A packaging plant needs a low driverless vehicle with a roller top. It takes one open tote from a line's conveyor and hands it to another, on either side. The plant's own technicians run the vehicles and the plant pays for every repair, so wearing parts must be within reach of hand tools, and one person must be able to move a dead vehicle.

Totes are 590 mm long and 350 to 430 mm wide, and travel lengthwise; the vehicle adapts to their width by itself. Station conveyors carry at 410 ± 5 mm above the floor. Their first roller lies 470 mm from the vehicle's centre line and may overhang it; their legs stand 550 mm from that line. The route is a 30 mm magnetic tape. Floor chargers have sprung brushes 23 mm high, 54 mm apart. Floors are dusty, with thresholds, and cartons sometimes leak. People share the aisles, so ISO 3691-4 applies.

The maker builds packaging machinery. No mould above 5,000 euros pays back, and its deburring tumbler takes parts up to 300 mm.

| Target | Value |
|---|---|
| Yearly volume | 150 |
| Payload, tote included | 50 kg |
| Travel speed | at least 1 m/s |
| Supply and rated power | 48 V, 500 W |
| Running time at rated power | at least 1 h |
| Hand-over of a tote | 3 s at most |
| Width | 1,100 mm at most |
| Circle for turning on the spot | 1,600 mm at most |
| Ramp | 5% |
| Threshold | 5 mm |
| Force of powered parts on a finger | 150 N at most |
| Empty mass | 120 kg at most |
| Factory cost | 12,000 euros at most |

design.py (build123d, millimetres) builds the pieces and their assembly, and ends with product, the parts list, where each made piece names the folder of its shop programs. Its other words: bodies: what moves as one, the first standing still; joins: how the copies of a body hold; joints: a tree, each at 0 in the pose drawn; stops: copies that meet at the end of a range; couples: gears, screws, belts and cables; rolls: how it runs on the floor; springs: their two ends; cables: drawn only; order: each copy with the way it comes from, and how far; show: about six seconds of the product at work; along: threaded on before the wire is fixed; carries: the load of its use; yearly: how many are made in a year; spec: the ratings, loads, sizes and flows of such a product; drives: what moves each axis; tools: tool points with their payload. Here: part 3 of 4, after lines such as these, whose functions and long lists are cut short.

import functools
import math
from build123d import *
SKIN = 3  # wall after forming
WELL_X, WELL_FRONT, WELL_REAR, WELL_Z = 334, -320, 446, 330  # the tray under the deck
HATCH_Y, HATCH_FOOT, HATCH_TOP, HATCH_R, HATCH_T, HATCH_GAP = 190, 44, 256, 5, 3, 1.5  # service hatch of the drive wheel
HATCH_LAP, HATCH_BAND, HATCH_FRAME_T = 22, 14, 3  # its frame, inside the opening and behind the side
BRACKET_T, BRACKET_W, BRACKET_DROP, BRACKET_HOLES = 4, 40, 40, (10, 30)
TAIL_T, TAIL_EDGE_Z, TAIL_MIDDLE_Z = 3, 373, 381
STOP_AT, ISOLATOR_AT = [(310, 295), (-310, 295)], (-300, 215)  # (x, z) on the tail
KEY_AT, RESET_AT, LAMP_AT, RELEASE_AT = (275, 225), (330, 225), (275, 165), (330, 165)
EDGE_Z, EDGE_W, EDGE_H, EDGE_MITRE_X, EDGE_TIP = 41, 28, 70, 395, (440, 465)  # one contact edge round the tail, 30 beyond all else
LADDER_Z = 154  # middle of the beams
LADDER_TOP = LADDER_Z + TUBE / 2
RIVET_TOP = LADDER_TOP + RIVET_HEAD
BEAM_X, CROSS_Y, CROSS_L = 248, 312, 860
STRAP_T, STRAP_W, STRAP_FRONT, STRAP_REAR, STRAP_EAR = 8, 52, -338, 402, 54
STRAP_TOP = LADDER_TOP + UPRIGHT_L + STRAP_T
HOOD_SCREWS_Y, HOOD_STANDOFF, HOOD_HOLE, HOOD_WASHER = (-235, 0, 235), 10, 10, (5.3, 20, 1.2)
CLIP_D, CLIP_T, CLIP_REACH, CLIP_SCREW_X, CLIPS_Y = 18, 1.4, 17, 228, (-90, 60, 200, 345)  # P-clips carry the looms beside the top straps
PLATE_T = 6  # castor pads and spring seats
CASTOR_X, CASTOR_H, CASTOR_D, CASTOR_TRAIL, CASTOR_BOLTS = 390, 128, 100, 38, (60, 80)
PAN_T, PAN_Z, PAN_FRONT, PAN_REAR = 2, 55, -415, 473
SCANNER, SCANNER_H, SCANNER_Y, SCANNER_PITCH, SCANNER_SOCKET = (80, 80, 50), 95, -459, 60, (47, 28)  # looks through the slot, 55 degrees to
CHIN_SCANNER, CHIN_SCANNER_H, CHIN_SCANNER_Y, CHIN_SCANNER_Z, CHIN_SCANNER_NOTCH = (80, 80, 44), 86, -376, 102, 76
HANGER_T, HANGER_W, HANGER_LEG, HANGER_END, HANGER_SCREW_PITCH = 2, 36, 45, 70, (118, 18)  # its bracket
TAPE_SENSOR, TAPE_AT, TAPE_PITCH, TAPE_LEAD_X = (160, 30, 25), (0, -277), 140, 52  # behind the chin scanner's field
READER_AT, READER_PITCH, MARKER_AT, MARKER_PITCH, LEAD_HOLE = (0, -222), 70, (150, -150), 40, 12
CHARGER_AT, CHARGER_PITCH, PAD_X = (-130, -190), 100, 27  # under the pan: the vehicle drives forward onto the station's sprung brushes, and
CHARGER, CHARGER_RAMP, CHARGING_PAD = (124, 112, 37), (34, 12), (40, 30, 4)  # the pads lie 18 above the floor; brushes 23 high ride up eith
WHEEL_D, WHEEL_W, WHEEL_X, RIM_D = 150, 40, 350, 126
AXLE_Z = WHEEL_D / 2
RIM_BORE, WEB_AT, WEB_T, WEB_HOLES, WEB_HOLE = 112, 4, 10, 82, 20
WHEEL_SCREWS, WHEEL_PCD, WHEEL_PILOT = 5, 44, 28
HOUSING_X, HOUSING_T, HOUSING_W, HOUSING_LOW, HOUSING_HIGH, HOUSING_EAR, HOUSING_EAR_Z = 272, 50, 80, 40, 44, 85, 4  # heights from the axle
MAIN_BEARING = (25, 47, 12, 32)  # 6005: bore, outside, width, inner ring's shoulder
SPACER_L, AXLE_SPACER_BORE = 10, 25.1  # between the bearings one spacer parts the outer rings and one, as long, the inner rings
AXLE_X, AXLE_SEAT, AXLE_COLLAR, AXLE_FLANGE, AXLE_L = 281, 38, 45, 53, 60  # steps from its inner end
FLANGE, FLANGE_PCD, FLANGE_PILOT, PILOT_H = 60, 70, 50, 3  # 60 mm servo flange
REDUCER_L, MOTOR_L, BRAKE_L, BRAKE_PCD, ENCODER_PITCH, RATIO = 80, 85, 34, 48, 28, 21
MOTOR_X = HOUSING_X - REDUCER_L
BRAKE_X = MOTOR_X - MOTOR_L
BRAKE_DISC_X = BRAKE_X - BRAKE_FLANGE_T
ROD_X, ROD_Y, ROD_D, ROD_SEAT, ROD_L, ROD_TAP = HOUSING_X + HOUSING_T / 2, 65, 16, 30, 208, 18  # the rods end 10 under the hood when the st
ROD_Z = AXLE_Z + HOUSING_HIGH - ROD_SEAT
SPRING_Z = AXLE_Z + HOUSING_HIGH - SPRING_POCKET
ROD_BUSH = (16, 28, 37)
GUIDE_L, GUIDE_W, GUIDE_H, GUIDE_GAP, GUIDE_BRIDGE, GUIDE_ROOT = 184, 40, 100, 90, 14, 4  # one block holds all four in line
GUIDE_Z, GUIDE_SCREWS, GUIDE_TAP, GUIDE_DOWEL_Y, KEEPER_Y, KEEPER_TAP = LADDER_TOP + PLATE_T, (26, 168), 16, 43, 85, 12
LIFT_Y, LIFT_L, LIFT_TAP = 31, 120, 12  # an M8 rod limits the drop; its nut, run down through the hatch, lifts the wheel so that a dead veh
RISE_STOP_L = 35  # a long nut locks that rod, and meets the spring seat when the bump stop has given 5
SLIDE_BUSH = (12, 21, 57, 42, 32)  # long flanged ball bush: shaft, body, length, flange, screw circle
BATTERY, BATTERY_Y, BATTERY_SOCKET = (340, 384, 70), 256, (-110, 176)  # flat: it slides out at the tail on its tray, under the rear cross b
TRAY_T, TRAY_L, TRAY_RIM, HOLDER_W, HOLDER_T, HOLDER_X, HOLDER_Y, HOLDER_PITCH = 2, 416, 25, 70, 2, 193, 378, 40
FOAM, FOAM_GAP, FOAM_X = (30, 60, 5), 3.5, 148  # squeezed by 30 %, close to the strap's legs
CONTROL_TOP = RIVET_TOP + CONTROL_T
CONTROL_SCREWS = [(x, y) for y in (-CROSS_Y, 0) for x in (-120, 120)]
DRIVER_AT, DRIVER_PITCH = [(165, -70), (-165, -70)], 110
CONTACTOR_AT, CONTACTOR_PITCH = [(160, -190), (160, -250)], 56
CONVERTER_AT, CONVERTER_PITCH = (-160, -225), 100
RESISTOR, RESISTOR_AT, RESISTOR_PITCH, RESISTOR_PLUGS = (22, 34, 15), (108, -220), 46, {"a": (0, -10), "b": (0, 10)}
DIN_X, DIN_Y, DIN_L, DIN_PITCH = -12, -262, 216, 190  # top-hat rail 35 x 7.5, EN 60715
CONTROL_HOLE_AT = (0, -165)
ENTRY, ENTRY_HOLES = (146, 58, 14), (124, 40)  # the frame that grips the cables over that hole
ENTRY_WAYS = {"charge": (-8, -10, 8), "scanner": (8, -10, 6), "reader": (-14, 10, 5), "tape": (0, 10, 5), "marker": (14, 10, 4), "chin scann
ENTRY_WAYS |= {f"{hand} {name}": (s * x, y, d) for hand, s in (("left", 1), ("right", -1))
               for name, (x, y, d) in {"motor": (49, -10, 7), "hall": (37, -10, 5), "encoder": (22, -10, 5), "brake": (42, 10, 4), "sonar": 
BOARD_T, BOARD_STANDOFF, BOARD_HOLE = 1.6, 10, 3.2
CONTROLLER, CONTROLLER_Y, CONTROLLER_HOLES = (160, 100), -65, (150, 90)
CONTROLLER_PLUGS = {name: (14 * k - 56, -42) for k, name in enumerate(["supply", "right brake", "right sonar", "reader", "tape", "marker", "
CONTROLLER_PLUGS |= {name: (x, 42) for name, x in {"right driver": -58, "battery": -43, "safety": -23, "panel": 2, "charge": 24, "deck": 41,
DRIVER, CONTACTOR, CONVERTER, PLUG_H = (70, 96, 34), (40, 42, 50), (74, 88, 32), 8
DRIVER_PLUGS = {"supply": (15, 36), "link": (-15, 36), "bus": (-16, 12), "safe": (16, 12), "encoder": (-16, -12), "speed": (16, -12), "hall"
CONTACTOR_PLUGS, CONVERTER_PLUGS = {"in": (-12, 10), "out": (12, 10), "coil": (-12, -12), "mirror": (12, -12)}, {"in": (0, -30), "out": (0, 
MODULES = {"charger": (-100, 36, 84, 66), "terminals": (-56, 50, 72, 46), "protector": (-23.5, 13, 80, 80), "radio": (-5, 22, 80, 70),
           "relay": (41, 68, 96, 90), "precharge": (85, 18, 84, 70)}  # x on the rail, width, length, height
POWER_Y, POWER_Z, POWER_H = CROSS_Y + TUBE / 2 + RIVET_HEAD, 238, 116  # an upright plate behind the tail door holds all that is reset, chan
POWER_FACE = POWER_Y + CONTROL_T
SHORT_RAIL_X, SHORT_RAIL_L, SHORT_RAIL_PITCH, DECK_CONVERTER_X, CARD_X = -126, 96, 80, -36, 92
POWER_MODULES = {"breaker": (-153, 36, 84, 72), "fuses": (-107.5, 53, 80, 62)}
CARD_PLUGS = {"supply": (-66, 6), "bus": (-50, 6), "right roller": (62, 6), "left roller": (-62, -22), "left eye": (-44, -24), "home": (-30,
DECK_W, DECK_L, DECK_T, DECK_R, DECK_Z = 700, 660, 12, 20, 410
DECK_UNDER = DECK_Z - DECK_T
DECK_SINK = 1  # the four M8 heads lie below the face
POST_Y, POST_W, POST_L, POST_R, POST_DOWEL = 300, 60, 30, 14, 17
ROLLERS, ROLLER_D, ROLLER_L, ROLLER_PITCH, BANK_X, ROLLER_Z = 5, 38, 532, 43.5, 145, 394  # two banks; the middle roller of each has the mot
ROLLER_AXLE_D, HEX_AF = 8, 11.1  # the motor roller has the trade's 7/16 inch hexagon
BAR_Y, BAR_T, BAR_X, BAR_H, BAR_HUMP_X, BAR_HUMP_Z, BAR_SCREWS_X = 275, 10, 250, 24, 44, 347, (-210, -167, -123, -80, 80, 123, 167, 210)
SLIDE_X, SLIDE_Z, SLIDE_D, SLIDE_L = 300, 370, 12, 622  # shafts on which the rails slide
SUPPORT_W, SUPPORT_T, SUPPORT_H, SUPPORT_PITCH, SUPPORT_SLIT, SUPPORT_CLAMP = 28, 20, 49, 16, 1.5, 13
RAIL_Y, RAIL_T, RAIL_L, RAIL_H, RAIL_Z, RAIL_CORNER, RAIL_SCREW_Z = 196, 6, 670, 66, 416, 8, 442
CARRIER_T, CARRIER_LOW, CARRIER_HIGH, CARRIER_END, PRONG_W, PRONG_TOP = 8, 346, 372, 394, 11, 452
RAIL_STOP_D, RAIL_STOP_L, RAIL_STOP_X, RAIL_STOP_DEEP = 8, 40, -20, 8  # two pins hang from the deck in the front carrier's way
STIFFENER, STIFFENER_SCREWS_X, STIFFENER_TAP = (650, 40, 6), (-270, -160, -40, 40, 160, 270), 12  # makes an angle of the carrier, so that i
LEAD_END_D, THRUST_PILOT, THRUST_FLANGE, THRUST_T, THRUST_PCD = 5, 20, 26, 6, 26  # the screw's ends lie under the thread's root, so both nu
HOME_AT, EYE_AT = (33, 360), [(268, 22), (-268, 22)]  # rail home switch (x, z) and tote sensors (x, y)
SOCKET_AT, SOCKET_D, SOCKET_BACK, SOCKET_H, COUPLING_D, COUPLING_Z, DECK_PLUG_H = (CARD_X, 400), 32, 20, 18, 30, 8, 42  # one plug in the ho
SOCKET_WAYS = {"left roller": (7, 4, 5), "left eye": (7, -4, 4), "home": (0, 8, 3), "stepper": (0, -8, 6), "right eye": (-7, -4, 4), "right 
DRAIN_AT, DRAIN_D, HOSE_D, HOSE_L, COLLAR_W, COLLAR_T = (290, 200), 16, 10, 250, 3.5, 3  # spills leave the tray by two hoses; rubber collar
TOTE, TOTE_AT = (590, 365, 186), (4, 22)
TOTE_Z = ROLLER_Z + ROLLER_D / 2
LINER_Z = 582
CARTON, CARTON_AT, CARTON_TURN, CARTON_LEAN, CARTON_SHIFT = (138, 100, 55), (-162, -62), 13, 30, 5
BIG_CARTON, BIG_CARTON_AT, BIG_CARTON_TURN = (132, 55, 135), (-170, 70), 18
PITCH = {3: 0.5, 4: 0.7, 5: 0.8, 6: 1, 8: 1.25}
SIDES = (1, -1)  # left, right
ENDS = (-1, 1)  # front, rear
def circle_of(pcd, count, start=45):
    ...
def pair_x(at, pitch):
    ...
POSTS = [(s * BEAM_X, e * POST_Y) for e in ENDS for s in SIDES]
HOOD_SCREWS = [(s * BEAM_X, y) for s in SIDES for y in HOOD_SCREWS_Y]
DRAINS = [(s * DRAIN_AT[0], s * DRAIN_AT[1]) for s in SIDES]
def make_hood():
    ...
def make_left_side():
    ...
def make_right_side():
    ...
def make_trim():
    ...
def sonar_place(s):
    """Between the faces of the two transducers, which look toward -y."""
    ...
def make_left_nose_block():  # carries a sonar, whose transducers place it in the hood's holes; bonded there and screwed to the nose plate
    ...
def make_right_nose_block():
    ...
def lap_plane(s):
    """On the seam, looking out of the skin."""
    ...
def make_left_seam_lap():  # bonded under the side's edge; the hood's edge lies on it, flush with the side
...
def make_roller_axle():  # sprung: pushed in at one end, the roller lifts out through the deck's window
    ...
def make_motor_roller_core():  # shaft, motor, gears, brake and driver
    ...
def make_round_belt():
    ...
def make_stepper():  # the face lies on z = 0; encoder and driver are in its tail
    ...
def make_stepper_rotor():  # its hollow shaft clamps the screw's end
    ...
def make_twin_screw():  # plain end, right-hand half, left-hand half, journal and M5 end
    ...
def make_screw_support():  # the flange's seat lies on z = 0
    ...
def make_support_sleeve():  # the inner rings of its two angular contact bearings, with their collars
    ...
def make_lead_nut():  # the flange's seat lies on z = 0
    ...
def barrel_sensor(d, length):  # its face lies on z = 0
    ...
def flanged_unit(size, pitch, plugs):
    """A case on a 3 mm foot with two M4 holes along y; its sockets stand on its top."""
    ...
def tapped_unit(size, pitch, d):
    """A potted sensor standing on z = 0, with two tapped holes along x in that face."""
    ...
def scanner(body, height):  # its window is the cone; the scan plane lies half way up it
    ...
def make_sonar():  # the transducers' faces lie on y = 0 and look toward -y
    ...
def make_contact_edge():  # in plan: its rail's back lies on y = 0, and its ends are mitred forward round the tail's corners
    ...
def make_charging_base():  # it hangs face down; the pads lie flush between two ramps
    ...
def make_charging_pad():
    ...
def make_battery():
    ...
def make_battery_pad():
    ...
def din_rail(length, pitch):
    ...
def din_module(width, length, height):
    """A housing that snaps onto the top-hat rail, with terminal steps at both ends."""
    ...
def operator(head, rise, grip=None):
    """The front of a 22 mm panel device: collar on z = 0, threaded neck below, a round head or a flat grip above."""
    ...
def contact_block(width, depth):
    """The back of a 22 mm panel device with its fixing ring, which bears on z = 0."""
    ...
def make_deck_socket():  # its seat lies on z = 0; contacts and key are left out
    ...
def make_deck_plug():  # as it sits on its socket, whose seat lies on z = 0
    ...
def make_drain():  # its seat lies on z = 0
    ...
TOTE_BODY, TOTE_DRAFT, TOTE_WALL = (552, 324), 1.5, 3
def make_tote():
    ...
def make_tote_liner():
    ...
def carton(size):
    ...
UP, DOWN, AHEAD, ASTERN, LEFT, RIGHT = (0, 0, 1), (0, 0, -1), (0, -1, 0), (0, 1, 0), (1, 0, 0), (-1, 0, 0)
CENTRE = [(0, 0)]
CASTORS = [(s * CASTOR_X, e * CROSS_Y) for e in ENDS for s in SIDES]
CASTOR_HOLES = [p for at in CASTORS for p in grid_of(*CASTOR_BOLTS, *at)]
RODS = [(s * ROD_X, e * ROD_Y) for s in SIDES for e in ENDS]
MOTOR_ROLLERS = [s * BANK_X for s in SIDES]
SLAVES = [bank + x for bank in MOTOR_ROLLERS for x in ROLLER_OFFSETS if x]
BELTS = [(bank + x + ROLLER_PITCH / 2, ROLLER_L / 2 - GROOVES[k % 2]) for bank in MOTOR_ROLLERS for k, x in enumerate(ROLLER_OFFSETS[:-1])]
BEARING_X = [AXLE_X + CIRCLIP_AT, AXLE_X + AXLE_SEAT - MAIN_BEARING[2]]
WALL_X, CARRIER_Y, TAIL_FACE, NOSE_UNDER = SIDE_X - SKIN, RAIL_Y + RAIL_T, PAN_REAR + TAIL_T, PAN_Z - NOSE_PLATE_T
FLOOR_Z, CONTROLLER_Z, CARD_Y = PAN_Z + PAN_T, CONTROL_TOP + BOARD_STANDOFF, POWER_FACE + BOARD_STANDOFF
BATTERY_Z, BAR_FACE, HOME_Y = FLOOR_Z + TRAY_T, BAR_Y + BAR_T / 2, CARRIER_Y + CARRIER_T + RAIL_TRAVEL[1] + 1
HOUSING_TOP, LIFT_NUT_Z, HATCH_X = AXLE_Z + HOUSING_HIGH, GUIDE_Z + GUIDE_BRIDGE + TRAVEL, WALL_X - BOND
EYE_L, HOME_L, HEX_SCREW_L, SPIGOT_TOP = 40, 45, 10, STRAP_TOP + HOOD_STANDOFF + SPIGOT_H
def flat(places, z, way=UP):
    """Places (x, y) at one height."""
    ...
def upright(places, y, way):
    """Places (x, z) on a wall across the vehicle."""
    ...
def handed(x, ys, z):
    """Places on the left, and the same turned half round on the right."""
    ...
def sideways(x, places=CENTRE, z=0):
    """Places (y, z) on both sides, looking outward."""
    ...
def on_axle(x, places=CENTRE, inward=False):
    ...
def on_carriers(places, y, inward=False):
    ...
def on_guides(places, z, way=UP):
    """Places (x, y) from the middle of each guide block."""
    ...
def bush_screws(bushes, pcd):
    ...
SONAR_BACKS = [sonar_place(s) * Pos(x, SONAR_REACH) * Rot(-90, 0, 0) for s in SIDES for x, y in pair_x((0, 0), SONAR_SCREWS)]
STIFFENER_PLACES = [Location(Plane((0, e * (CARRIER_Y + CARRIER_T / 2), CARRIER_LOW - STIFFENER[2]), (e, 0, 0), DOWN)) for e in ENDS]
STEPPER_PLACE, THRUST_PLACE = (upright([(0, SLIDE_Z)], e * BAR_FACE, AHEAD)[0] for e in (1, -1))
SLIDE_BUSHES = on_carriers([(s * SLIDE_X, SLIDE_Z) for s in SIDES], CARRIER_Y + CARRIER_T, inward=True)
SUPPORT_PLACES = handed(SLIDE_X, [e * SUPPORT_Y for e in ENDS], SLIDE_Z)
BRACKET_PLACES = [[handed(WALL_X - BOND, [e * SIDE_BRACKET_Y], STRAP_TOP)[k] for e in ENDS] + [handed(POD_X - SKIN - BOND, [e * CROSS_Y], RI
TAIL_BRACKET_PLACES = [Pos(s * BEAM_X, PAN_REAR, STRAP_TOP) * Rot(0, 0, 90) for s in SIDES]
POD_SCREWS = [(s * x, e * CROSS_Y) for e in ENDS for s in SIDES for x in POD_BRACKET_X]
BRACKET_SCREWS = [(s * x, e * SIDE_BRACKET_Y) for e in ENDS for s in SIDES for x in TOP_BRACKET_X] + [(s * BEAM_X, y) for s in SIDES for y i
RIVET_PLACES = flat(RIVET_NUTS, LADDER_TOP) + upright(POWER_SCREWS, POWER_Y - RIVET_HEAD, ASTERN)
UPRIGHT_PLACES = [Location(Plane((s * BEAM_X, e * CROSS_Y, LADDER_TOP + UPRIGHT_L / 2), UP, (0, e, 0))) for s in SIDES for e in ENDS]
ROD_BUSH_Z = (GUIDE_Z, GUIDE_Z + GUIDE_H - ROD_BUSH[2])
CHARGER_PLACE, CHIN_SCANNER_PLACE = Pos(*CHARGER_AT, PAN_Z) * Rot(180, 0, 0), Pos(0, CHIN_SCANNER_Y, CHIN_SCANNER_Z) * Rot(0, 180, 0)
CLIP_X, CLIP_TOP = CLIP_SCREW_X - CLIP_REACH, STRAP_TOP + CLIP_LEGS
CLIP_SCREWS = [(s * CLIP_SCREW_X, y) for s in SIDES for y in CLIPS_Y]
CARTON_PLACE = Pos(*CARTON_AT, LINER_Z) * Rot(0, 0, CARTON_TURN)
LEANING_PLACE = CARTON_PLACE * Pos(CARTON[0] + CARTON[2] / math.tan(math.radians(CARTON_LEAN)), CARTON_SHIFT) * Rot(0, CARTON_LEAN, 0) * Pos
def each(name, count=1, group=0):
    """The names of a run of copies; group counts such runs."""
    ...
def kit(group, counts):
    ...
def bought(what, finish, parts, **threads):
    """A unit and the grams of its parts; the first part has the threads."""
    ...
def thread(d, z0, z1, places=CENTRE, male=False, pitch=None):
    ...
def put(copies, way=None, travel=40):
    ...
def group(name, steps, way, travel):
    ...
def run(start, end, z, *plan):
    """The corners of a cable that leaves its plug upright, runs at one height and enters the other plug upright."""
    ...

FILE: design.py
def controller(plug):
    return (CONTROLLER_PLUGS[plug][0], CONTROLLER_Y + CONTROLLER_PLUGS[plug][1], CONTROLLER_Z + BOARD_T)


def card(plug):
    return (CARD_X - CARD_PLUGS[plug][0], CARD_Y + BOARD_T, POWER_Z + CARD_PLUGS[plug][1])


def driver(k, plug, dx=0):
    return (DRIVER_AT[k][0] + DRIVER_PLUGS[plug][0] + dx, DRIVER_AT[k][1] + DRIVER_PLUGS[plug][1], CONTROL_TOP + DRIVER[2] + PLUG_H)


def contactor(k, plug, dx=0):
    return (CONTACTOR_AT[k][0] - CONTACTOR_PLUGS[plug][1] + dx, CONTACTOR_AT[k][1] + CONTACTOR_PLUGS[plug][0], CONTROL_TOP + CONTACTOR[2] + PLUG_H)


def resistor(plug):
    return (RESISTOR_AT[0], RESISTOR_AT[1] + RESISTOR_PLUGS[plug][1], CONTROL_TOP + RESISTOR[2] + PLUG_H)


def converter(plug):
    return (CONVERTER_AT[0], CONVERTER_AT[1] + CONVERTER_PLUGS[plug][1], CONTROL_TOP + CONVERTER[2] + PLUG_H)


def deck_converter(plug):
    return (DECK_CONVERTER_X, POWER_FACE + CONVERTER[2] + PLUG_H, POWER_Z + CONVERTER_PLUGS[plug][1])


def terminal(module, dx, end):
    if module in POWER_MODULES:
        x, width, length, height = POWER_MODULES[module]
        return (x + dx, POWER_FACE + 0.6 * height, POWER_Z + end * (length / 2 - 7))
    x, width, length, height = MODULES[module]
    return (x + dx, DIN_Y + end * (length / 2 - 7), CONTROL_TOP + 0.6 * height)


def astern_of(plug, y):
    """A corner straight behind a plug on the power plate, and the plug."""
    return [(plug[0], y, plug[2]), plug]


def above(plug, z):
    """A corner straight above a plug on the control plate, and the plug."""
    return [(*plug[:2], z), plug]


def socket(way, z):
    """A lead's place in the deck's plug or socket."""
    return (SOCKET_AT[0] + SOCKET_WAYS[way][0], SOCKET_AT[1] + SOCKET_WAYS[way][1], z)


def plugged(way, high):
    """Down into the deck's plug."""
    return above(socket(way, WELL_Z + DECK_PLUG_H), high)


def behind(device, k=0, dx=0, dz=0, lead=40):
    """The terminals of a panel device, and a corner straight ahead of them."""
    (x, z), depth = PANEL_DEVICES[device][0][k], PANEL_DEVICES[device][1]
    return [(x + dx, PAN_REAR - depth - ahead, z + dz) for ahead in (0, lead)]


def risen(way, low, end, high):
    """Up through the cable entry on the control plate, and down into a plug."""
    return run((ENTRY_WAYS[way][0], CONTROL_HOLE_AT[1] + ENTRY_WAYS[way][1], low), end, high)


def loom(s, out, up, *ys):
    """A cable's lane through the P-clips of one side."""
    return [(s * (CLIP_X + out), y, CLIP_TOP - CLIP_AXIS + up) for y in ys]


def hinge(name, on, at, axis, **more):
    return {"name": name, "type": "hinge", "on": on, "moves": name, "at": at, "axis": axis, **more}


def slide(name, at, axis, reach, **more):
    return {"name": name, "type": "slide", "on": "frame", "moves": name, "at": at, "axis": axis, "range": reach, **more}


HANDS = list(enumerate(zip(("left", "right"), SIDES)))
CASTOR_NAMES = [f"{end} {hand} castor" for end in ("front", "rear") for hand in ("left", "right")]
RAIL_NAMES = ["front rail", "rear rail"]


def drive_steps(k, hand, s):
    out, inward = (s, 0, 0), (-s, 0, 0)
    bearings = [kit(2 * k + n, {"Wheel bearing outer ring": 1, "Wheel bearing inner ring": 1}) for n in range(2)]
    spacers = each("Bearing spacer", 2, k)
    gear_motor = [put(kit(k, {"Reducer case": 1, "Reducer output": 1, "Reducer input": 1})), put(each("Parallel key", 1, k), (0, 0, -s), 10),
                  put(kit(k, {"Motor stator": 1, "Motor rotor": 1}), inward), put(each("Motor screw", 4, k), inward, 20),
                  put(kit(k, {"Brake body": 1, "Brake disc": 1}), inward, 50), put(each("Brake screw", 3, k), inward),
                  put(kit(k, {"Encoder case": 1, "Encoder disc": 1}), inward, 20), put(each("Encoder screw", 2, k), inward, 25)]
    # The axle is pressed into the outer bearing while a sleeve backs its inner ring through the empty bore; then the inner bearing is pressed on up to the axle spacer, with the axle's flange on the anvil
    steps = [put(each("Axle housing", 1, k)), put(bearings[1], inward, 60), put(each("Wheel axle", 1, k), out, 50), put(spacers[1:], inward), put(each("Axle spacer", 1, k), inward), put(bearings[0], inward),
             put(each("Axle circlip", 1, k), inward, 20), put(spacers[:1], inward, 20), *group(f"{hand} gear motor", gear_motor, inward, 45), put(each("Reducer screw", 4, k), out, 60),
             *group(f"{hand} tyred wheel", [put(each("Wheel hub", 1, k)), put(each("Tyre", 1, k), out, 45)], out, 20), put(each("Wheel screw", WHEEL_SCREWS, k), out, 50),
             put(each("Guide rod", 2, k), UP), put(each("Rod screw", 2, k), DOWN, 30), put(each("Lift rod", 1, k), UP, 20), put(each("Rise stop", 1, k), UP, 115), put(each("Wheel spring", 2, k), UP, 200)]
    return group(f"{hand} drive", steps, DOWN, 280)


def guide_steps(k, hand):
    steps = [put(each("Guide block", 1, k)), put(each("Guide dowel", 2, k), DOWN, 15), put(each("Rod bush", 2, k), UP, 120), put(each("Bush spacer", 2, k), UP, 80), put(each("Rod bush", 2, k + 2), UP),
             put(each("Keeper washer", 2, k), UP, 10), put(each("Keeper screw", 2, k), UP, 15)]
    return group(f"{hand} guide", steps, UP, 150)


def side_steps(k, hand, s):
    inward, name = (-s, 0, 0), hand.capitalize()
    frame = group(f"{hand} hatch frame", [put(each("Hatch frame", 1, k)), put(each("Hatch clinch nut", 4, k), inward, 10)], inward, 90)
    return group(f"{hand} shell", [put([f"{name} side-1"]), *frame, put([f"{name} seam lap-1"], inward, 60)], (s, 0, 0), 260)


def nose_block_steps(k, hand):
    steps = [put([f"{hand.capitalize()} nose block-1"]), put([f"Nose insert-{2 - k}"], DOWN, 12)]
    back = tuple(Plane(SONAR_BACKS[2 * k]).z_dir)
    steps += [put(each("Sonar insert", 2, k), back, 10), put(each("Sonar", 1, k), back, 30), put(each("Sonar screw", 2, k), back, 15)]
    return group(f"{hand} block", steps, back, 60)


def carrier_steps(k, e):
    out, inward = (0, e, 0), (0, -e, 0)
    steps = [put(each("Rail carrier", 1, k)), put(each("Slide bush", 2, k), out, 60), put(each("Slide bush screw", 8, k), out, 15),
             put(each("Carrier stiffener", 1, k), DOWN, 20), put(each("Stiffener screw", len(STIFFENER_SCREWS_X), k), DOWN, 20)]
    return [*group(f"{RAIL_NAMES[k]} carrier", steps, DOWN, 120), put(each("Lead nut screw", 2, k), inward, 50)]


if __name__ == "__main__":
    hatch, hatch_frame, side_bracket, tail_bracket = make_hatch(), make_hatch_frame(), make_side_bracket(), make_tail_bracket()
    cross_beam, side_beam, frame_upright, top_strap, castor_pad, spring_seat = make_cross_beam(), make_side_beam(), make_upright(), make_top_strap(), make_castor_pad(), make_spring_seat()
    castor_plate, castor_fork, castor_wheel = make_castor_plate(), make_castor_fork(), make_castor_wheel()
    axle_housing, bearing_spacer, wheel_axle, wheel_hub, guide_rod, wheel_spring = make_axle_housing(), make_bearing_spacer(), make_wheel_axle(), make_wheel_hub(), make_guide_rod(), make_wheel_spring()
    deck_post, shaft_support, slide_shaft, rail_carrier, guide_rail = make_deck_post(), make_shaft_support(), make_slide_shaft(), make_rail_carrier(), make_guide_rail()
    guide_block, bush_spacer, carrier_stiffener, post_collar = make_guide_block(), make_bush_spacer(), make_carrier_stiffener(), make_post_collar()
    roller_tube, roller_axle, round_belt = roller_shell(ROLLER_AXLE_D), make_roller_axle(), make_round_belt()
    rod_bush, slide_bush, rivet_nut, p_clip = make_rod_bush(), ball_bush(*SLIDE_BUSH), make_rivet_nut(), make_p_clip()
    washer, board_post, hood_standoff = ring(5.3, 10, 1), standoff(3, 5.5, BOARD_STANDOFF, 6), make_hood_standoff()

    assembly = Compound(children=[
        *[Pos(0, e * CROSS_Y, LADDER_Z) * cross_beam for e in ENDS],  # Cross beam
        *[Pos(s * BEAM_X, 0, LADDER_Z) * Rot(0, 0, 90) * side_beam for s in SIDES],  # Side beam
        Pos(0, 0, LADDER_Z) * make_middle_beam(),  # Middle beam-1
        *[place * frame_upright for place in UPRIGHT_PLACES],  # Upright
        *[Pos(s * BEAM_X, 0, STRAP_TOP - STRAP_T / 2) * Rot(0, 90 - 90 * s, 0) * top_strap for s in SIDES],  # Top strap

        *[place * castor_pad for place in flat(CASTORS, CASTOR_H)],  # Castor pad
        *[place * spring_seat for place in handed(ROD_X, [0], LADDER_TOP)],  # Spring seat
        Pos(0, 0, PAN_Z) * make_floor_pan(),  # Floor pan-1
        *[place * clinch_nut(6, 11, 4) for place in flat(HOLDER_SCREWS, PAN_Z, DOWN)],  # Battery clinch nut
        *[place * clinch_nut(5, 8.7, 2) for place in flat(HANGER_SCREWS, PAN_Z, DOWN)],  # Scanner clinch nut
        *[place * clinch_nut(5, 8.7, 2) for place in upright(DOOR_SCREWS, PAN_REAR, AHEAD) + upright(TAIL_SCREWS, PAN_REAR - BRACKET_T, AHEAD)],  # Tail clinch nut
        *[place * rivet_nut for place in RIVET_PLACES],  # Rivet nut
        *[place * Rot(0, 0, -90) * castor_plate for place in flat(CASTORS, CASTOR_H)],  # Castor plate
        *[place * Rot(0, 0, -90) * castor_fork for place in flat(CASTORS, CASTOR_H)],  # Castor fork
        *[place * Rot(0, 0, -90) * castor_wheel for place in flat(CASTORS, CASTOR_H)],  # Castor wheel
        *[place * screw("cap", 8, 20) for place in flat(CASTOR_HOLES, CASTOR_H + PLATE_T)],  # Castor bolt
        *[place * nut(8, 13, 6.8, 2.4) for place in flat(CASTOR_HOLES, CASTOR_H - 3, DOWN)],  # Castor nut
        *[place * guide_block for place in handed(ROD_X, [0], GUIDE_Z)],  # Guide block
        *[place * round_bar(6, 16) for place in on_guides(GUIDE_DOWELS, GUIDE_Z + DOWEL_DEEP - 16)],  # Guide dowel
        *[place * screw("cap", 6, 20) for place in on_guides(GUIDE_TAPS, LADDER_TOP, DOWN)],  # Guide screw
        *[place * rod_bush for z in ROD_BUSH_Z for place in flat(RODS, z)],  # Rod bush
        *[place * bush_spacer for place in flat(RODS, GUIDE_Z + ROD_BUSH[2])],  # Bush spacer
        *[place * ring(5.3, 15, 1) for place in on_guides(KEEPERS, GUIDE_Z + GUIDE_H)],  # Keeper washer
        *[place * screw("button", 5, 10) for place in on_guides(KEEPERS, GUIDE_Z + GUIDE_H + 1)],  # Keeper screw
        *[place * make_bump_stop() for place in handed(ROD_X, [0], LADDER_TOP)],  # Bump stop
        *[place * axle_housing for place in sideways(HOUSING_X, z=AXLE_Z)],  # Axle housing
        *[place * Pos(0, 0, x) * outer_ring(*MAIN_BEARING) for place in on_axle(0) for x in BEARING_X],  # Wheel bearing outer ring
        *[place * Pos(0, 0, x) * inner_ring(*MAIN_BEARING) for place in on_axle(0) for x in BEARING_X],  # Wheel bearing inner ring
        *[place * Pos(0, 0, x - SPACER_L) * bearing_spacer for place in on_axle(0) for x in BEARING_X],  # Bearing spacer
        *[place * make_axle_spacer() for place in on_axle(BEARING_X[1] - SPACER_L)],  # Axle spacer
        *[place * wheel_axle for place in on_axle(AXLE_X)],  # Wheel axle
        *[place * make_circlip() for place in on_axle(BEARING_X[0], inward=True)],  # Axle circlip
        *[place * wheel_hub for place in on_axle(WHEEL_X - WHEEL_W / 2)],  # Wheel hub
        *[place * make_tyre() for place in on_axle(WHEEL_X - WHEEL_W / 2)],  # Tyre
        *[place * screw("cap", 6, 18) for place in on_axle(AXLE_X + AXLE_FLANGE + WEB_T, circle_of(WHEEL_PCD, WHEEL_SCREWS, 0))],  # Wheel screw
        *[place * make_reducer_case() for place in on_axle(HOUSING_X)],  # Reducer case
        *[place * make_reducer_output() for place in on_axle(HOUSING_X)],  # Reducer output
        *[place * make_reducer_input() for place in on_axle(HOUSING_X)],  # Reducer input
        *[place * KEY_PLACE * make_parallel_key() for place in on_axle(HOUSING_X)],  # Parallel key
        *[place * screw("cap", 5, 50) for place in on_axle(HOUSING_X + HOUSING_T - REDUCER_SCREW_SINK, circle_of(FLANGE_PCD, 4))],  # Reducer screw
        *[place * make_motor_stator() for place in on_axle(MOTOR_X)],  # Motor stator
        *[place * make_motor_rotor() for place in on_axle(MOTOR_X)],  # Motor rotor
        *[place * screw("cap", 5, 16) for place in on_axle(MOTOR_X - 8, circle_of(FLANGE_PCD, 4), inward=True)],  # Motor screw
        *[place * make_brake_body() for place in on_axle(BRAKE_X, inward=True)],  # Brake body
        *[place * make_brake_disc() for place in on_axle(BRAKE_DISC_X, inward=True)],  # Brake disc
        *[place * screw("cap", 3, 40) for place in on_axle(BRAKE_X - BRAKE_L, circle_of(BRAKE_PCD, 3, 90), inward=True)],  # Brake screw
        *[place * make_encoder_case() for place in on_axle(BRAKE_X - BRAKE_L, inward=True)],  # Encoder case
        *[place * make_encoder_disc() for place in on_axle(BRAKE_X - BRAKE_L, inward=True)],  # Encoder disc
        *[place * screw("cap", 3, 20) for place in on_axle(BRAKE_X - BRAKE_L - 16, pair_x((0, 0), ENCODER_PITCH), inward=True)],  # Encoder screw
        *[place * guide_rod for place in flat(RODS, ROD_Z)],  # Guide rod
        *[place * screw("cap", 8, 25) for place in flat(RODS, AXLE_Z + HOUSING_EAR_Z, DOWN)],  # Rod screw
        *[place * wheel_spring for place in flat(RODS, SPRING_Z)],  # Wheel spring
        *[place * stepped((8, -LIFT_L, 0)) for place in on_guides([(0, LIFT_Y)], HOUSING_TOP - LIFT_TAP + 2 + LIFT_L)],  # Lift rod
        *[place * nut(8, 13, RISE_STOP_L) for place in on_guides([(0, LIFT_Y)], HOUSING_TOP)],  # Rise stop
        *[place * make_flange_nut() for place in on_guides([(0, LIFT_Y)], LIFT_NUT_Z)],  # Lift nut
        Pos(0, 0, NOSE_UNDER) * make_nose_plate(),  # Nose plate-1
        *[place * screw("cap", 6, 12) for place in flat(NOSE_SCREWS, FLOOR_Z)],  # Nose plate screw
        Pos(0, SCANNER_Y, PAN_Z) * scanner(SCANNER, SCANNER_H),  # Scanner-1
        *[place * screw("sunk", 4, 16) for place in flat(SCANNER_SCREWS, NOSE_UNDER, DOWN)],  # Scanner screw
        Pos(0, CHIN_SCANNER_Y, FLOOR_Z) * make_scanner_bracket(),  # Scanner bracket-1
        CHIN_SCANNER_PLACE * scanner(CHIN_SCANNER, CHIN_SCANNER_H),  # Chin scanner-1
        *[place * screw("cap", 4, 10) for place in flat(pair_x((0, CHIN_SCANNER_Y), SCANNER_PITCH), CHIN_SCANNER_Z + HANGER_T)],  # Chin scanner screw
        *[place * screw("button", 5, 8) for place in flat(HANGER_SCREWS, FLOOR_Z + HANGER_T)],  # Scanner bracket screw
        Pos(*TAPE_AT, PAN_Z) * Rot(180, 0, 0) * tapped_unit(TAPE_SENSOR, TAPE_PITCH, 4),  # Tape sensor-1
        Pos(*READER_AT, PAN_Z) * Rot(180, 0, 0) * tapped_unit((90, 60, 22), READER_PITCH, 4),  # Card reader-1
        Pos(*MARKER_AT, PAN_Z) * Rot(180, 0, 0) * tapped_unit((56, 24, 18), MARKER_PITCH, 4),  # Marker sensor-1
        *[place * screw("cap", 4, 10) for place in flat(FLOOR_SENSOR_SCREWS, FLOOR_Z)],  # Floor sensor screw
        CHARGER_PLACE * make_charging_base(),  # Charging base-1
        CHARGER_PLACE * Pos(PAD_X, 0, CHARGER[2]) * make_charging_pad(),  # Plus pad-1
        CHARGER_PLACE * Pos(-PAD_X, 0, CHARGER[2]) * make_charging_pad(),  # Minus pad-1
        *[place * screw("button", 5, 10) for place in flat(CHARGER_SCREWS, FLOOR_Z)],  # Charger screw
        Pos(0, BATTERY_Y, FLOOR_Z) * make_battery_tray(),  # Battery tray-1
        Pos(0, BATTERY_Y, BATTERY_Z) * make_battery(),  # Battery-1
        *[Pos(s * FOAM_X, HOLDER_Y, BATTERY_Z + BATTERY[2] + FOAM_GAP) * make_battery_pad() for s in SIDES],  # Battery pad
        Pos(0, HOLDER_Y, BATTERY_Z) * make_battery_strap(),  # Battery strap-1
        *[place * screw("cap", 6, 12) for place in flat(HOLDER_SCREWS, BATTERY_Z + HOLDER_T)],  # Battery screw
        Pos(0, 0, RIVET_TOP) * make_control_plate(),  # Control plate-1
        upright(CENTRE, POWER_Y, AHEAD)[0] * make_power_plate(),  # Power plate-1
        *[place * screw("cap", 5, 20) for place in flat(CONTROL_SCREWS, CONTROL_TOP) + upright(POWER_SCREWS, POWER_FACE, ASTERN)],  # Control plate screw
        Pos(*CONTROL_HOLE_AT, CONTROL_TOP) * make_cable_entry(),  # Cable entry-1
        *[place * screw("cap", 4, 20) for place in flat(ENTRY_SCREWS, CONTROL_TOP + ENTRY[2])],  # Cable entry screw
        *[place * Rot(180, 0, 0) * p_clip for place in handed(CLIP_X, CLIPS_Y, CLIP_TOP)],  # Loom clip
        *[place * washer for place in flat(CLIP_SCREWS, CLIP_TOP)],  # Loom clip washer
        *[place * screw("button", 5, 12) for place in flat(CLIP_SCREWS, CLIP_TOP + 1)],  # Loom clip screw
        *[place * flanged_unit(DRIVER, DRIVER_PITCH, DRIVER_PLUGS) for place in flat(DRIVER_AT, CONTROL_TOP)],  # Motor driver
        *[place * Rot(0, 0, 90) * flanged_unit(CONTACTOR, CONTACTOR_PITCH, CONTACTOR_PLUGS) for place in flat(CONTACTOR_AT, CONTROL_TOP)],  # Contactor
        *[place * flanged_unit(CONVERTER, CONVERTER_PITCH, CONVERTER_PLUGS) for place in flat([CONVERTER_AT], CONTROL_TOP) + upright([(DECK_CONVERTER_X, POWER_Z)], POWER_FACE, ASTERN)],  # Converter
        Pos(*RESISTOR_AT, CONTROL_TOP) * flanged_unit(RESISTOR, RESISTOR_PITCH, RESISTOR_PLUGS),  # Precharge resistor-1
        *[place * screw("cap", 4, 8) for place in flat(UNIT_SCREWS, CONTROL_TOP + 3) + upright(DECK_CONVERTER_SCREWS, POWER_FACE + 3, ASTERN)],  # Unit screw
        Pos(DIN_X, DIN_Y, CONTROL_TOP) * din_rail(DIN_L, DIN_PITCH),  # Top-hat rail-1
        upright([(SHORT_RAIL_X, POWER_Z)], POWER_FACE, ASTERN)[0] * din_rail(SHORT_RAIL_L, SHORT_RAIL_PITCH),  # Short rail-1
        *[place * screw("cap", 4, 8) for place in flat(DIN_SCREWS, CONTROL_TOP + 1) + upright(SHORT_RAIL_SCREWS, POWER_FACE + 1, ASTERN)],  # Top-hat rail screw
        upright([(POWER_MODULES["breaker"][0], POWER_Z)], POWER_FACE, ASTERN)[0] * din_module(*POWER_MODULES["breaker"][1:]),  # Breaker-1
        upright([(POWER_MODULES["fuses"][0], POWER_Z)], POWER_FACE, ASTERN)[0] * din_module(*POWER_MODULES["fuses"][1:]),  # Fuse block-1
        Pos(MODULES["charger"][0], DIN_Y, CONTROL_TOP) * din_module(*MODULES["charger"][1:]),  # Charge contactor-1
        Pos(MODULES["terminals"][0], DIN_Y, CONTROL_TOP) * din_module(*MODULES["terminals"][1:]),  # Terminal block-1
        Pos(MODULES["relay"][0], DIN_Y, CONTROL_TOP) * din_module(*MODULES["relay"][1:]),  # Safety relay-1
        Pos(MODULES["radio"][0], DIN_Y, CONTROL_TOP) * din_module(*MODULES["radio"][1:]),  # Radio-1
        Pos(MODULES["protector"][0], DIN_Y, CONTROL_TOP) * din_module(*MODULES["protector"][1:]),  # Circuit protector-1
        Pos(MODULES["precharge"][0], DIN_Y, CONTROL_TOP) * din_module(*MODULES["precharge"][1:]),  # Precharge relay-1
        Pos(0, CONTROLLER_Y, CONTROLLER_Z) * make_controller_board(),  # Controller board-1
        upright([(CARD_X, POWER_Z)], CARD_Y, ASTERN)[0] * make_deck_card(),  # Deck card-1
        *[place * board_post for place in flat(CONTROLLER_POSTS, CONTROL_TOP) + upright(CARD_POSTS, POWER_FACE, ASTERN)],  # Board standoff
        *[place * screw("cap", 3, 6) for place in flat(CONTROLLER_POSTS, CONTROLLER_Z + BOARD_T) + upright(CARD_POSTS, CARD_Y + BOARD_T, ASTERN)],  # Board screw
        Pos() * make_left_side(),  # Left side-1
        Pos() * make_right_side(),  # Right side-1
        Location(lap_plane(1)) * make_left_seam_lap(),  # Left seam lap-1
        Location(lap_plane(-1)) * make_right_seam_lap(),  # Right seam lap-1
        *[place * side_bracket for places in BRACKET_PLACES for place in places],  # Side bracket
        *[place * tail_bracket for place in TAIL_BRACKET_PLACES],  # Tail bracket
        *[place * washer for place in flat(BRACKET_SCREWS, STRAP_TOP + BRACKET_T) + flat(POD_SCREWS, RIVET_TOP + BRACKET_T)],  # Bracket washer
        *[place * screw("button", 5, 12) for place in flat(BRACKET_SCREWS, STRAP_TOP + BRACKET_T + 1)],  # Bracket screw
        *[place * screw("button", 5, 20) for place in flat(POD_SCREWS, RIVET_TOP + BRACKET_T + 1)],  # Pod screw
        *[place * hatch_frame for place in sideways(HATCH_X)],  # Hatch frame
        *[place * Rot(180, 0, 0) * clinch_nut(4, 7.9, 2) for place in sideways(HATCH_X - HATCH_FRAME_T, HATCH_SCREWS)],  # Hatch clinch nut
        *[place * hatch for place in sideways(HATCH_X)],  # Hatch
        *[place * screw("sunk", 4, 10) for place in sideways(HATCH_X + HATCH_T, HATCH_SCREWS)],  # Hatch screw
        upright(CENTRE, PAN_REAR, AHEAD)[0] * make_tail_panel(),  # Tail panel-1
        *[place * screw("button", 5, 10) for place in upright(TAIL_SCREWS, TAIL_FACE, ASTERN)],  # Tail screw
        upright(CENTRE, TAIL_FACE, ASTERN)[0] * make_tail_door(),  # Tail door-1
        *[place * screw("button", 5, 10) for place in upright(DOOR_SCREWS, TAIL_FACE + TAIL_T, ASTERN)],  # Door screw
        *[place * operator(40, 36) for place in upright(STOP_AT, TAIL_FACE, ASTERN)],  # Stop button
        *[place * contact_block(30, PANEL_DEVICES["Stop"][1]) for place in upright(STOP_AT, PAN_REAR, ASTERN)],  # Stop block
        upright([KEY_AT], TAIL_FACE, ASTERN)[0] * operator(0, 20, (2.5, 22, 22)),  # Key switch-1
        upright([KEY_AT], PAN_REAR, ASTERN)[0] * contact_block(30, PANEL_DEVICES["Key"][1]),  # Key block-1
        upright([RESET_AT], TAIL_FACE, ASTERN)[0] * operator(23, 15),  # Reset button-1
        upright([RESET_AT], PAN_REAR, ASTERN)[0] * contact_block(30, PANEL_DEVICES["Reset"][1]),  # Reset block-1
        upright([LAMP_AT], TAIL_FACE, ASTERN)[0] * operator(27, 19),  # Status lamp-1
        upright([LAMP_AT], PAN_REAR, ASTERN)[0] * contact_block(30, PANEL_DEVICES["Lamp"][1]),  # Lamp block-1
        upright([RELEASE_AT], TAIL_FACE, ASTERN)[0] * operator(0, 20, (2.5, 22, 22)),  # Release switch-1
        upright([RELEASE_AT], PAN_REAR, ASTERN)[0] * contact_block(30, PANEL_DEVICES["Release"][1]),  # Release block-1
        upright([ISOLATOR_AT], TAIL_FACE, ASTERN)[0] * operator(0, 16, (10, 46, 18)),  # Isolator handle-1
        upright([ISOLATOR_AT], PAN_REAR, ASTERN)[0] * contact_block(48, PANEL_DEVICES["Isolator"][1]),  # Isolator block-1
        Pos(0, TAIL_FACE, EDGE_Z) * make_contact_edge(),  # Contact edge-1
        *[place * screw("button", 5, 12) for place in upright(EDGE_SCREWS, PAN_REAR - PAN_T, AHEAD) + upright(EDGE_OUTER_SCREWS, PAN_REAR, AHEAD)],  # Edge screw
        Pos() * make_hood(),  # Hood-1
        Pos() * make_trim(),  # Trim-1
        Pos() * make_left_nose_block(),  # Left nose block-1
        Pos() * make_right_nose_block(),  # Right nose block-1
        *[place * insert(5, 8) for place in flat(CHIN_SCREWS, PAN_Z, DOWN)],  # Nose insert
        *[place * insert(4, 6) for place in SONAR_BACKS],  # Sonar insert
        *[sonar_place(s) * make_sonar() for s in SIDES],  # Sonar
        *[place * Pos(0, 0, 3) * screw("cap", 4, 10) for place in SONAR_BACKS],  # Sonar screw
        *[place * screw("sunk", 5, 20) for place in flat(CHIN_SCREWS, NOSE_UNDER, DOWN)],  # Chin screw
        *[place * hood_standoff for place in flat(HOOD_SCREWS, STRAP_TOP)],  # Hood standoff
        *[place * ring(*HOOD_WASHER) for place in flat(HOOD_SCREWS, SPIGOT_TOP)],  # Hood washer
        *[place * screw("button", 5, 8) for place in flat(HOOD_SCREWS, SPIGOT_TOP + HOOD_WASHER[2])],  # Hood screw
        Pos(*SOCKET_AT, WELL_Z) * make_deck_socket(),  # Deck socket-1
        flat([SOCKET_AT], WELL_Z - SKIN, DOWN)[0] * nut(SOCKET_D, 41, 7),  # Gland nut-1
        Pos(*SOCKET_AT, WELL_Z) * make_deck_plug(),  # Deck plug-1
        *[place * make_drain() for place in flat(DRAINS, WELL_Z)],  # Drain
        *[place * nut(DRAIN_D, 22, 5) for place in flat(DRAINS, WELL_Z - SKIN, DOWN)],  # Drain nut
        *[place * ring(HOSE_D, HOSE_D + 4, HOSE_L) for place in flat(DRAINS, WELL_Z - 15, DOWN)],  # Drain hose
        *[place * post_collar for place in handed(BEAM_X, (-POST_Y, POST_Y), WELL_Z)],  # Post collar
        *[place * deck_post for place in handed(BEAM_X, (-POST_Y, POST_Y), STRAP_TOP)],  # Deck post
        *[place * Pos(POST_DOWEL, 0) * round_bar(6, 16) for place in handed(BEAM_X, (-POST_Y, POST_Y), STRAP_TOP + DOWEL_DEEP - 16)],  # Post dowel
        Pos(0, 0, DECK_UNDER) * make_deck_plate(),  # Deck plate-1
        *[place * screw("sunk", 8, 100) for place in flat(POSTS, DECK_Z - DECK_SINK)],  # Deck screw
        *[place * round_bar(RAIL_STOP_D, RAIL_STOP_L) for place in flat(RAIL_STOPS, DECK_UNDER + RAIL_STOP_DEEP, DOWN)],  # Rail stop
        upright(CENTRE, -BAR_Y, AHEAD)[0] * make_roller_bar(),  # Roller bar-1
        upright(CENTRE, BAR_Y, AHEAD)[0] * make_motor_bar(),  # Motor bar-1
        *[place * screw("cap", 4, 30) for place in flat(BAR_SCREWS, DECK_UNDER - BAR_H, DOWN)],  # Roller bar screw
        *[place * roller_shell(12) for place in upright([(x, ROLLER_Z) for x in MOTOR_ROLLERS], 0, ASTERN)],  # Motor roller shell
        *[place * make_motor_roller_core() for place in upright([(x, ROLLER_Z) for x in MOTOR_ROLLERS], 0, ASTERN)],  # Motor roller core
        *[place * set_screw(6, HEX_SCREW_L) for place in flat(HEX_SCREWS, ROLLER_Z + HEX_AF / 2 + HEX_SCREW_L)],  # Hexagon screw
        *[place * roller_tube for place in upright([(x, ROLLER_Z) for x in SLAVES], 0, ASTERN)],  # Roller tube
        *[place * roller_axle for place in upright([(x, ROLLER_Z) for x in SLAVES], 0, ASTERN)],  # Roller axle
        *[upright([(x, ROLLER_Z)], y, ASTERN)[0] * round_belt for x, y in BELTS],  # Round belt
        *[place * shaft_support for place in SUPPORT_PLACES],  # Shaft support
        *[place * screw("sunk", 4, 20) for place in flat(SUPPORT_SCREWS, DECK_Z)],  # Support screw
        *[place * Pos(SUPPORT_W / 2 - SUPPORT_SINK, 0, -SUPPORT_CLAMP) * Rot(0, 90, 0) * screw("cap", 4, 20) for place in SUPPORT_PLACES],  # Clamp screw
        *[place * slide_shaft for place in upright([(s * SLIDE_X, SLIDE_Z) for s in SIDES], -SLIDE_L / 2, ASTERN)],  # Slide shaft
        *[place * rail_carrier for place in on_carriers(CENTRE, CARRIER_Y)],  # Rail carrier
        *[place * carrier_stiffener for place in STIFFENER_PLACES],  # Carrier stiffener
        *[place * Pos(x, 0) * screw("sunk", 4, 16) for place in STIFFENER_PLACES for x in STIFFENER_SCREWS_X],  # Stiffener screw
        *[place * slide_bush for place in SLIDE_BUSHES],  # Slide bush
        *[place * screw("cap", 4, 8) for place in bush_screws(SLIDE_BUSHES, SLIDE_BUSH[4])],  # Slide bush screw
        *[place * guide_rail for place in on_carriers(CENTRE, RAIL_Y)],  # Guide rail
        *[place * screw("button", 4, 14) for place in on_carriers(RAIL_SCREWS, CARRIER_Y + CARRIER_T)],  # Guide rail screw
        STEPPER_PLACE * make_stepper(),  # Stepper-1
        STEPPER_PLACE * make_stepper_rotor(),  # Stepper rotor-1
        STEPPER_PLACE * make_twin_screw(),  # Twin screw-1
        *[place * make_lead_nut() for place in on_carriers([(0, SLIDE_Z)], CARRIER_Y)],  # Lead nut
        *[place * screw("cap", 3, 10) for place in on_carriers(NUT_SCREWS, CARRIER_Y - 3.5, inward=True)],  # Lead nut screw

        *[place * screw("cap", 3, 14) for place in upright(STEPPER_SCREWS, BAR_FACE - BAR_T, AHEAD)],  # Stepper screw
        THRUST_PLACE * make_screw_support(),  # Screw support-1
        THRUST_PLACE * make_support_sleeve(),  # Support sleeve-1
        THRUST_PLACE * Pos(0, 0, THRUST_T + 1) * nut(5, 8, 4.7, 1.5),  # Thrust nut-1
        *[place * screw("cap", 3, 10) for place in upright(THRUST_SCREWS, -BAR_FACE - THRUST_T + 3, AHEAD)],  # Thrust screw
        upright([HOME_AT], HOME_Y, AHEAD)[0] * barrel_sensor(8, HOME_L),  # Home sensor-1
        upright([HOME_AT], BAR_FACE, ASTERN)[0] * nut(8, 13, 4),  # Home sensor nut-1
        *[place * barrel_sensor(12, EYE_L) for place in flat(EYE_AT, DECK_Z)],  # Tote sensor
        *[place * nut(12, 18, 6) for place in flat(EYE_AT, DECK_UNDER, DOWN)],  # Tote sensor nut
        Pos(*TOTE_AT, TOTE_Z) * make_tote(),  # Tote-1
        Pos(*TOTE_AT, TOTE_Z + TOTE_WALL) * make_tote_liner(),  # Tote liner-1
        *[place * carton(CARTON) for place in (CARTON_PLACE, LEANING_PLACE)],  # Carton
        Pos(*BIG_CARTON_AT, LINER_Z) * Rot(0, 0, BIG_CARTON_TURN) * carton(BIG_CARTON),  # Big carton-1
    ])

STEEL, PLATE, SHEET = "mild steel S235", "aluminium 6061-T6", "aluminium 5052-H32"
RED, BLACK, DARK, BRIGHT = "#f0200c paint", "#0c0c0e paint", "dark grey paint", "aluminium"
FRAME_PIECES = {"Cross beam": 2, "Side beam": 2, "Middle beam": 1, "Upright": 4, "Top strap": 2, "Castor pad": 4, "Spring seat": 2, "Floor pan": 1}
MADE = [(FRAME_PIECES, STEEL, DARK), (["Hood"], "ABS", RED), (["Left side", "Right side"], "ABS", BLACK), (["Trim"], "ABS", "#c4c6ca paint"), (["Post collar"], "rubber EPDM", "black rubber"),
        (["Left nose block", "Right nose block", "Left seam lap", "Right seam lap"], "ABS", "black plastic"), (["Hatch", "Hatch frame"], SHEET, BLACK), (["Tail panel", "Tail door"], SHEET, RED), (["Deck post"], PLATE, RED),
        (["Side bracket", "Tail bracket", "Battery tray", "Battery strap", "Scanner bracket"], SHEET, BRIGHT), (["Deck plate", "Guide rail", "Rail carrier", "Carrier stiffener", "Roller bar", "Motor bar"], PLATE, BLACK),
        (["Nose plate", "Control plate", "Power plate", "Axle housing", "Guide block", "Bush spacer", "Bearing spacer", "Axle spacer", "Wheel hub", "Shaft support"], PLATE, BRIGHT),
        (["Wheel axle"], "steel C45", "blackened steel"), (["Guide rod", "Slide shaft"], "hardened shaft steel", "steel"), (["Wheel spring"], "spring steel", "blackened steel"),
        (["Hood standoff"], "brass C360", "brass"), (["Controller board", "Deck card"], "FR4", "green plastic")]
# Each screw that clamps metal and has no lock nut goes in with medium thread-locker, which is no piece here
STANDARD = {"ISO4762 M3x6": ["Board screw"], "ISO4762 M3x10": ["Lead nut screw", "Thrust screw"], "ISO4762 M3x14": ["Stepper screw"], "ISO4762 M3x20": ["Encoder screw"], "ISO4762 M3x40": ["Brake screw"],
            "ISO4762 M4x8": ["Slide bush screw", "Top-hat rail screw", "Unit screw"], "ISO4762 M4x10": ["Floor sensor screw", "Sonar screw", "Chin scanner screw"],
            "ISO4762 M4x20": ["Clamp screw", "Cable entry screw"], "ISO4762 M4x30": ["Roller bar screw"], "ISO4762 M5x20": ["Control plate screw"],
            "ISO4762 M5x16": ["Motor screw"], "ISO4762 M5x50": ["Reducer screw"], "ISO4762 M6x12": ["Nose plate screw", "Battery screw"], "ISO4762 M6x18": ["Wheel screw"], "ISO4762 M6x20": ["Guide screw"],
            "ISO4762 M8x20": ["Castor bolt"], "ISO4762 M8x25": ["Rod screw"], "ISO7380 M4x14": ["Guide rail screw"], "ISO7380 M5x10": ["Tail screw", "Door screw", "Charger screw", "Keeper screw"],
            "ISO7380 M5x8": ["Hood screw", "Scanner bracket screw"], "ISO7380 M5x12": ["Bracket screw", "Loom clip screw", "Edge screw"], "ISO7380 M5x20": ["Pod screw"], "ISO4026 M6x10": ["Hexagon screw"], "ROD M8x120": ["Lift rod"],
            "ISO10642 M4x10": ["Hatch screw"], "ISO10642 M4x16": ["Stiffener screw", "Scanner screw"], "ISO10642 M4x20": ["Support screw"], "ISO10642 M5x20": ["Chin screw"], "ISO10642 M8x100": ["Deck screw"],
            "ISO7040 M5": ["Thrust nut"], "ISO7040 M8": ["Castor nut"], "ISO4035 M8x1": ["Home sensor nut"], "ISO4035 M12x1": ["Tote sensor nut"],
            "ISO7089 M5": ["Bracket washer", "Loom clip washer"], "ISO2338 6x16": ["Post dowel", "Guide dowel"], "ISO2338 8x40": ["Rail stop"],
            "CLINCH M4": ["Hatch clinch nut"], "CLINCH M5": ["Tail clinch nut", "Scanner clinch nut"], "CLINCH M6": ["Battery clinch nut"], "INSERT M4x6": ["Sonar insert"], "INSERT M5x8": ["Nose insert"],
            "BEARING 6005": ["Wheel bearing outer ring", "Wheel bearing inner ring"]}
NECK = thread(22, -3, -13, male=True, pitch=1.5)
RING = thread(22, 0, -12, pitch=1.5)
UNITS = [
    bought("swivel castor, top plate 100 x 85, 100 x 32 polyurethane, 150 kg", "zinc steel", {"Castor plate": 295, "Castor fork": 304, "Castor wheel": 198}),
    bought("linear ball bush 16 x 28 x 37, standard, 774 N", "steel", {"Rod bush": 69}),
    bought("nylon-insert lock nut M8 with flange, class 8, DIN 6926", "zinc steel", {"Lift nut": 7}, threads=thread(8, 0, 8)),
    bought("large or penny washer ISO7093 M5, 15 x 1, zinc steel", "zinc steel", {"Keeper washer": 1.2}),
    bought("penny washer M5, 20 x 1.2, zinc steel", "zinc steel", {"Hood washer": 2.7}),
    bought("steel hexagon spacer M8, 13 across flats, 35 long, threaded right through", "zinc steel", {"Rise stop": 29}, threads=thread(8, 0, RISE_STOP_L)),
    bought("linear ball bush 12 x 21 x 57, long, flanged, 657 N", "steel", {"Slide bush": 110}),
    bought("rubber bump stop 30 x 40, M8 stud", "black rubber", {"Bump stop": 45}, threads=thread(8, 0, 20, male=True), material="rubber"),
    bought("blind rivet nut M5, flat head, sheet 0.5-3, steel", "zinc steel", {"Rivet nut": 1.96}, threads=thread(5, -6.5, -12), material="zinc steel"),
    bought("nylon P-clip 18 mm, 12 wide, M5, black", "black plastic", {"Loom clip": 1.8}, material="pa6"),
    bought("split cable entry frame 146 x 58 x 14, rubber inserts with strain relief for 16 cables", "grey plastic", {"Cable entry": 110}),
    bought("shaft circlip DIN 471 25 x 1.2, groove 23.9 x 1.3", "blackened steel", {"Axle circlip": 2}, flexible=True),
    bought("parallel key DIN6885 A 5 x 5 x 20, steel C45", "steel", {"Parallel key": 4}),
    bought("press-on tyre 150 x 40, bore 126, polyurethane 92 Shore A on a steel band", "#b08a30 plastic", {"Tyre": 480}),
    bought("planetary reducer 21:1, 60 mm flange, 14 mm keyed shaft, 40 N m", "steel", {"Reducer case": 850, "Reducer output": 260, "Reducer input": 90},
           threads=thread(5, 0, -10, circle_of(FLANGE_PCD, 4)) + thread(5, -REDUCER_L, 12 - REDUCER_L, circle_of(FLANGE_PCD, 4))),
    bought("brushless servo motor 48 V 200 W, 0.64 N m, 3000 rpm, 60 mm flange, Hall sensors, rear shaft", "black paint", {"Motor stator": 800, "Motor rotor": 300},
           threads=thread(3, -MOTOR_L, 9 - MOTOR_L, circle_of(BRAKE_PCD, 3, 90))),
    bought("spring-applied holding brake 1 N m, 24 V 9 W, bore 8, with steel flange, back tapped for an encoder", "zinc steel", {"Brake body": 460, "Brake disc": 25}, threads=thread(3, BRAKE_L, BRAKE_L - 8, pair_x((0, 0), ENCODER_PITCH))),
    bought("incremental kit encoder, 1000 pulses, 5 V, bore 8", "black plastic", {"Encoder case": 18, "Encoder disc": 6}),
    bought("safety laser scanner 24 V 6 W, PL d, 3 m, two OSSD outputs, switched fields", "black plastic", {"Scanner": 800}, threads=thread(4, 0, 10, pair_x((0, 0), SCANNER_PITCH))),
    bought("safety laser scanner 24 V 6 W, PL d, 3 m, 86 high, two OSSD outputs, switched fields", "black plastic", {"Chin scanner": 700}, threads=thread(4, 0, 10, pair_x((0, 0), SCANNER_PITCH))),
    bought("magnetic tape sensor 24 V 1 W, 16 points, CAN", "black plastic", {"Tape sensor": 140}, threads=thread(4, 0, 10, pair_x((0, 0), TAPE_PITCH))),
    bought("RFID card reader 24 V 2 W, RS-485", "black plastic", {"Card reader": 160}, threads=thread(4, 0, 10, pair_x((0, 0), READER_PITCH))),
    bought("magnetic marker sensor 24 V 0.5 W, PNP", "black plastic", {"Marker sensor": 40}, threads=thread(4, 0, 10, pair_x((0, 0), MARKER_PITCH))),
    bought("ultrasonic sensor 24 V 1 W, two transducers, PNP", "dark grey plastic", {"Sonar": 45}),
    bought("lithium iron phosphate battery 48 V 20 Ah, 40 A, with protection board, fuse, thermistor and charge gauge on CAN", "#2a4a8a paint", {"Battery": 11000}),
    bought("self-adhesive foam pad 30 x 60 x 5", "black rubber", {"Battery pad": 1.3}, material="foam"),
    bought("servo driver 48 V, 10 A rated, 20 A peak, 24 V logic, CAN, safe stop 1 and safe torque off, encoder and Hall outputs", "black paint", {"Motor driver": 350}),
    bought("DC contactor 48 V 50 A, 24 V 2 W coil, mirror contact", "black plastic", {"Contactor": 190}),
    bought("DC contactor for the top-hat rail, two poles, 60 V 32 A, 24 V 2 W coil", "white plastic", {"Charge contactor": 220}),
    bought("wirewound resistor 22 ohm 25 W in an aluminium case", "aluminium", {"Precharge resistor": 25}),
    bought("relay with force-guided contacts for the top-hat rail, 1 NO and 1 NC, 60 V DC 6 A, 24 V 0.5 W coil", "white plastic", {"Precharge relay": 70}),
    bought("electronic circuit protector 24 V for the top-hat rail, two channels of 3 A, 0 V terminals, reset by power cycle", "grey plastic", {"Circuit protector": 65}),
    bought("DC converter 48 V to 24 V 15 A", "aluminium", {"Converter": 480}),
    bought("top-hat rail 35 x 7.5, EN 60715, 96 long", "zinc steel", {"Short rail": 31}),
    bought("DC fuse holder for the top-hat rail, three ways, with 10 x 38 fuses of 6 A, 10 A and 8 A", "white plastic", {"Fuse block": 165}),
    bought("top-hat rail 35 x 7.5, EN 60715, 216 long", "zinc steel", {"Top-hat rail": 70}),
    bought("two-pole DC circuit breaker 25 A", "white plastic", {"Breaker": 230}),
    bought("terminal block, 8 ways, 32 A", "grey plastic", {"Terminal block": 130}),
    bought("configurable safety controller 24 V 4 W, PL e, 20 inputs, 8 safe outputs with timers, contactor monitoring, safe speed monitor for two axes", "yellow plastic", {"Safety relay": 450}),
    bought("wireless LAN client 24 V 3 W, RS-485, built-in aerial", "dark grey plastic", {"Radio": 130}),
    bought("brass hexagon spacer M3, 10 high, with a 6 mm stud", "brass", {"Board standoff": 2}, threads=thread(3, 0, -6, male=True) + thread(3, BOARD_STANDOFF, 2)),
    bought("emergency stop head 22 mm, 40 mm mushroom, twist release", "red plastic", {"Stop button": 35}, threads=NECK),
    bought("contact block with fixing ring 22 mm, 2 NC, 24 V 3 A", "black plastic", {"Stop block": 35}, threads=RING),
    bought("key selector head 22 mm, two positions", "chrome", {"Key switch": 45}, threads=NECK),
    bought("push button head 22 mm", "blue plastic", {"Reset button": 18}, threads=NECK),
    bought("contact block with fixing ring 22 mm, 1 NO, 24 V 3 A", "black plastic", {"Key block": 25}, threads=RING),
    bought("contact block with fixing ring 22 mm, 1 NO, 24 V 3 A", "black plastic", {"Reset block": 25}, threads=RING),
    bought("key selector head 22 mm, spring return, key comes out only at rest", "chrome", {"Release switch": 45}, threads=NECK),
    bought("contact block with fixing ring 22 mm, 2 NO, 24 V 3 A", "black plastic", {"Release block": 35}, threads=RING),
    bought("signal lamp lens 22 mm", "green plastic", {"Status lamp": 12}, threads=NECK),
    bought("LED lamp block with fixing ring 22 mm, 24 V 0.5 W", "black plastic", {"Lamp block": 22}, threads=RING),
    bought("isolator handle 22 mm, takes a padlock", "yellow plastic", {"Isolator handle": 30}, threads=NECK),
    bought("isolator switch block with fixing ring 22 mm, two poles, 48 V 40 A, early-break auxiliary contact", "black plastic", {"Isolator block": 170}, threads=RING),
    bought("safety contact edge 28 x 70, 24 V, 8k2 end resistor, on its aluminium rail, made up with two mitred corners", "black rubber", {"Contact edge": 1300},
           threads=[{"male": False, "d": 5, "pitch": PITCH[5], "from": [x, 0, 0], "to": [x, 10, 0]} for x, z in EDGE_SCREWS + EDGE_OUTER_SCREWS]),
    bought("charging contact plate with ramps at both ends, two poles, 60 V 30 A", "black plastic", {"Charging base": 320, "Plus pad": 40, "Minus pad": 40}, threads=thread(5, 0, 10, pair_x((0, 0), CHARGER_PITCH))),
    bought("sealed circular socket M32 x 1.5, keyed, 24 poles, 7.5 A, IP67, nylon, with six leads that end in keyed plugs", "black plastic", {"Deck socket": 45}, material="PA6",
           threads=thread(SOCKET_D, 0, -14, male=True, pitch=1.5) + thread(COUPLING_D, COUPLING_Z - 2, SOCKET_H, male=True, pitch=2)),
    bought("sealed circular plug with coupling ring, keyed, 24 poles, 7.5 A, IP67, nylon, with a gland for six cables", "black plastic", {"Deck plug": 50}, threads=thread(COUPLING_D, COUPLING_Z, SOCKET_H, pitch=2), material="PA6"),
    bought("gland lock nut M32 x 1.5, nylon", "black plastic", {"Gland nut": 5}, threads=thread(SOCKET_D, 0, 7, pitch=1.5), material="PA6"),
    bought("flat-headed drain fitting M16 x 1.5 with a 10 mm hose barb, nylon", "black plastic", {"Drain": 4}, threads=thread(DRAIN_D, 0, -14, male=True, pitch=1.5), material="PA6"),
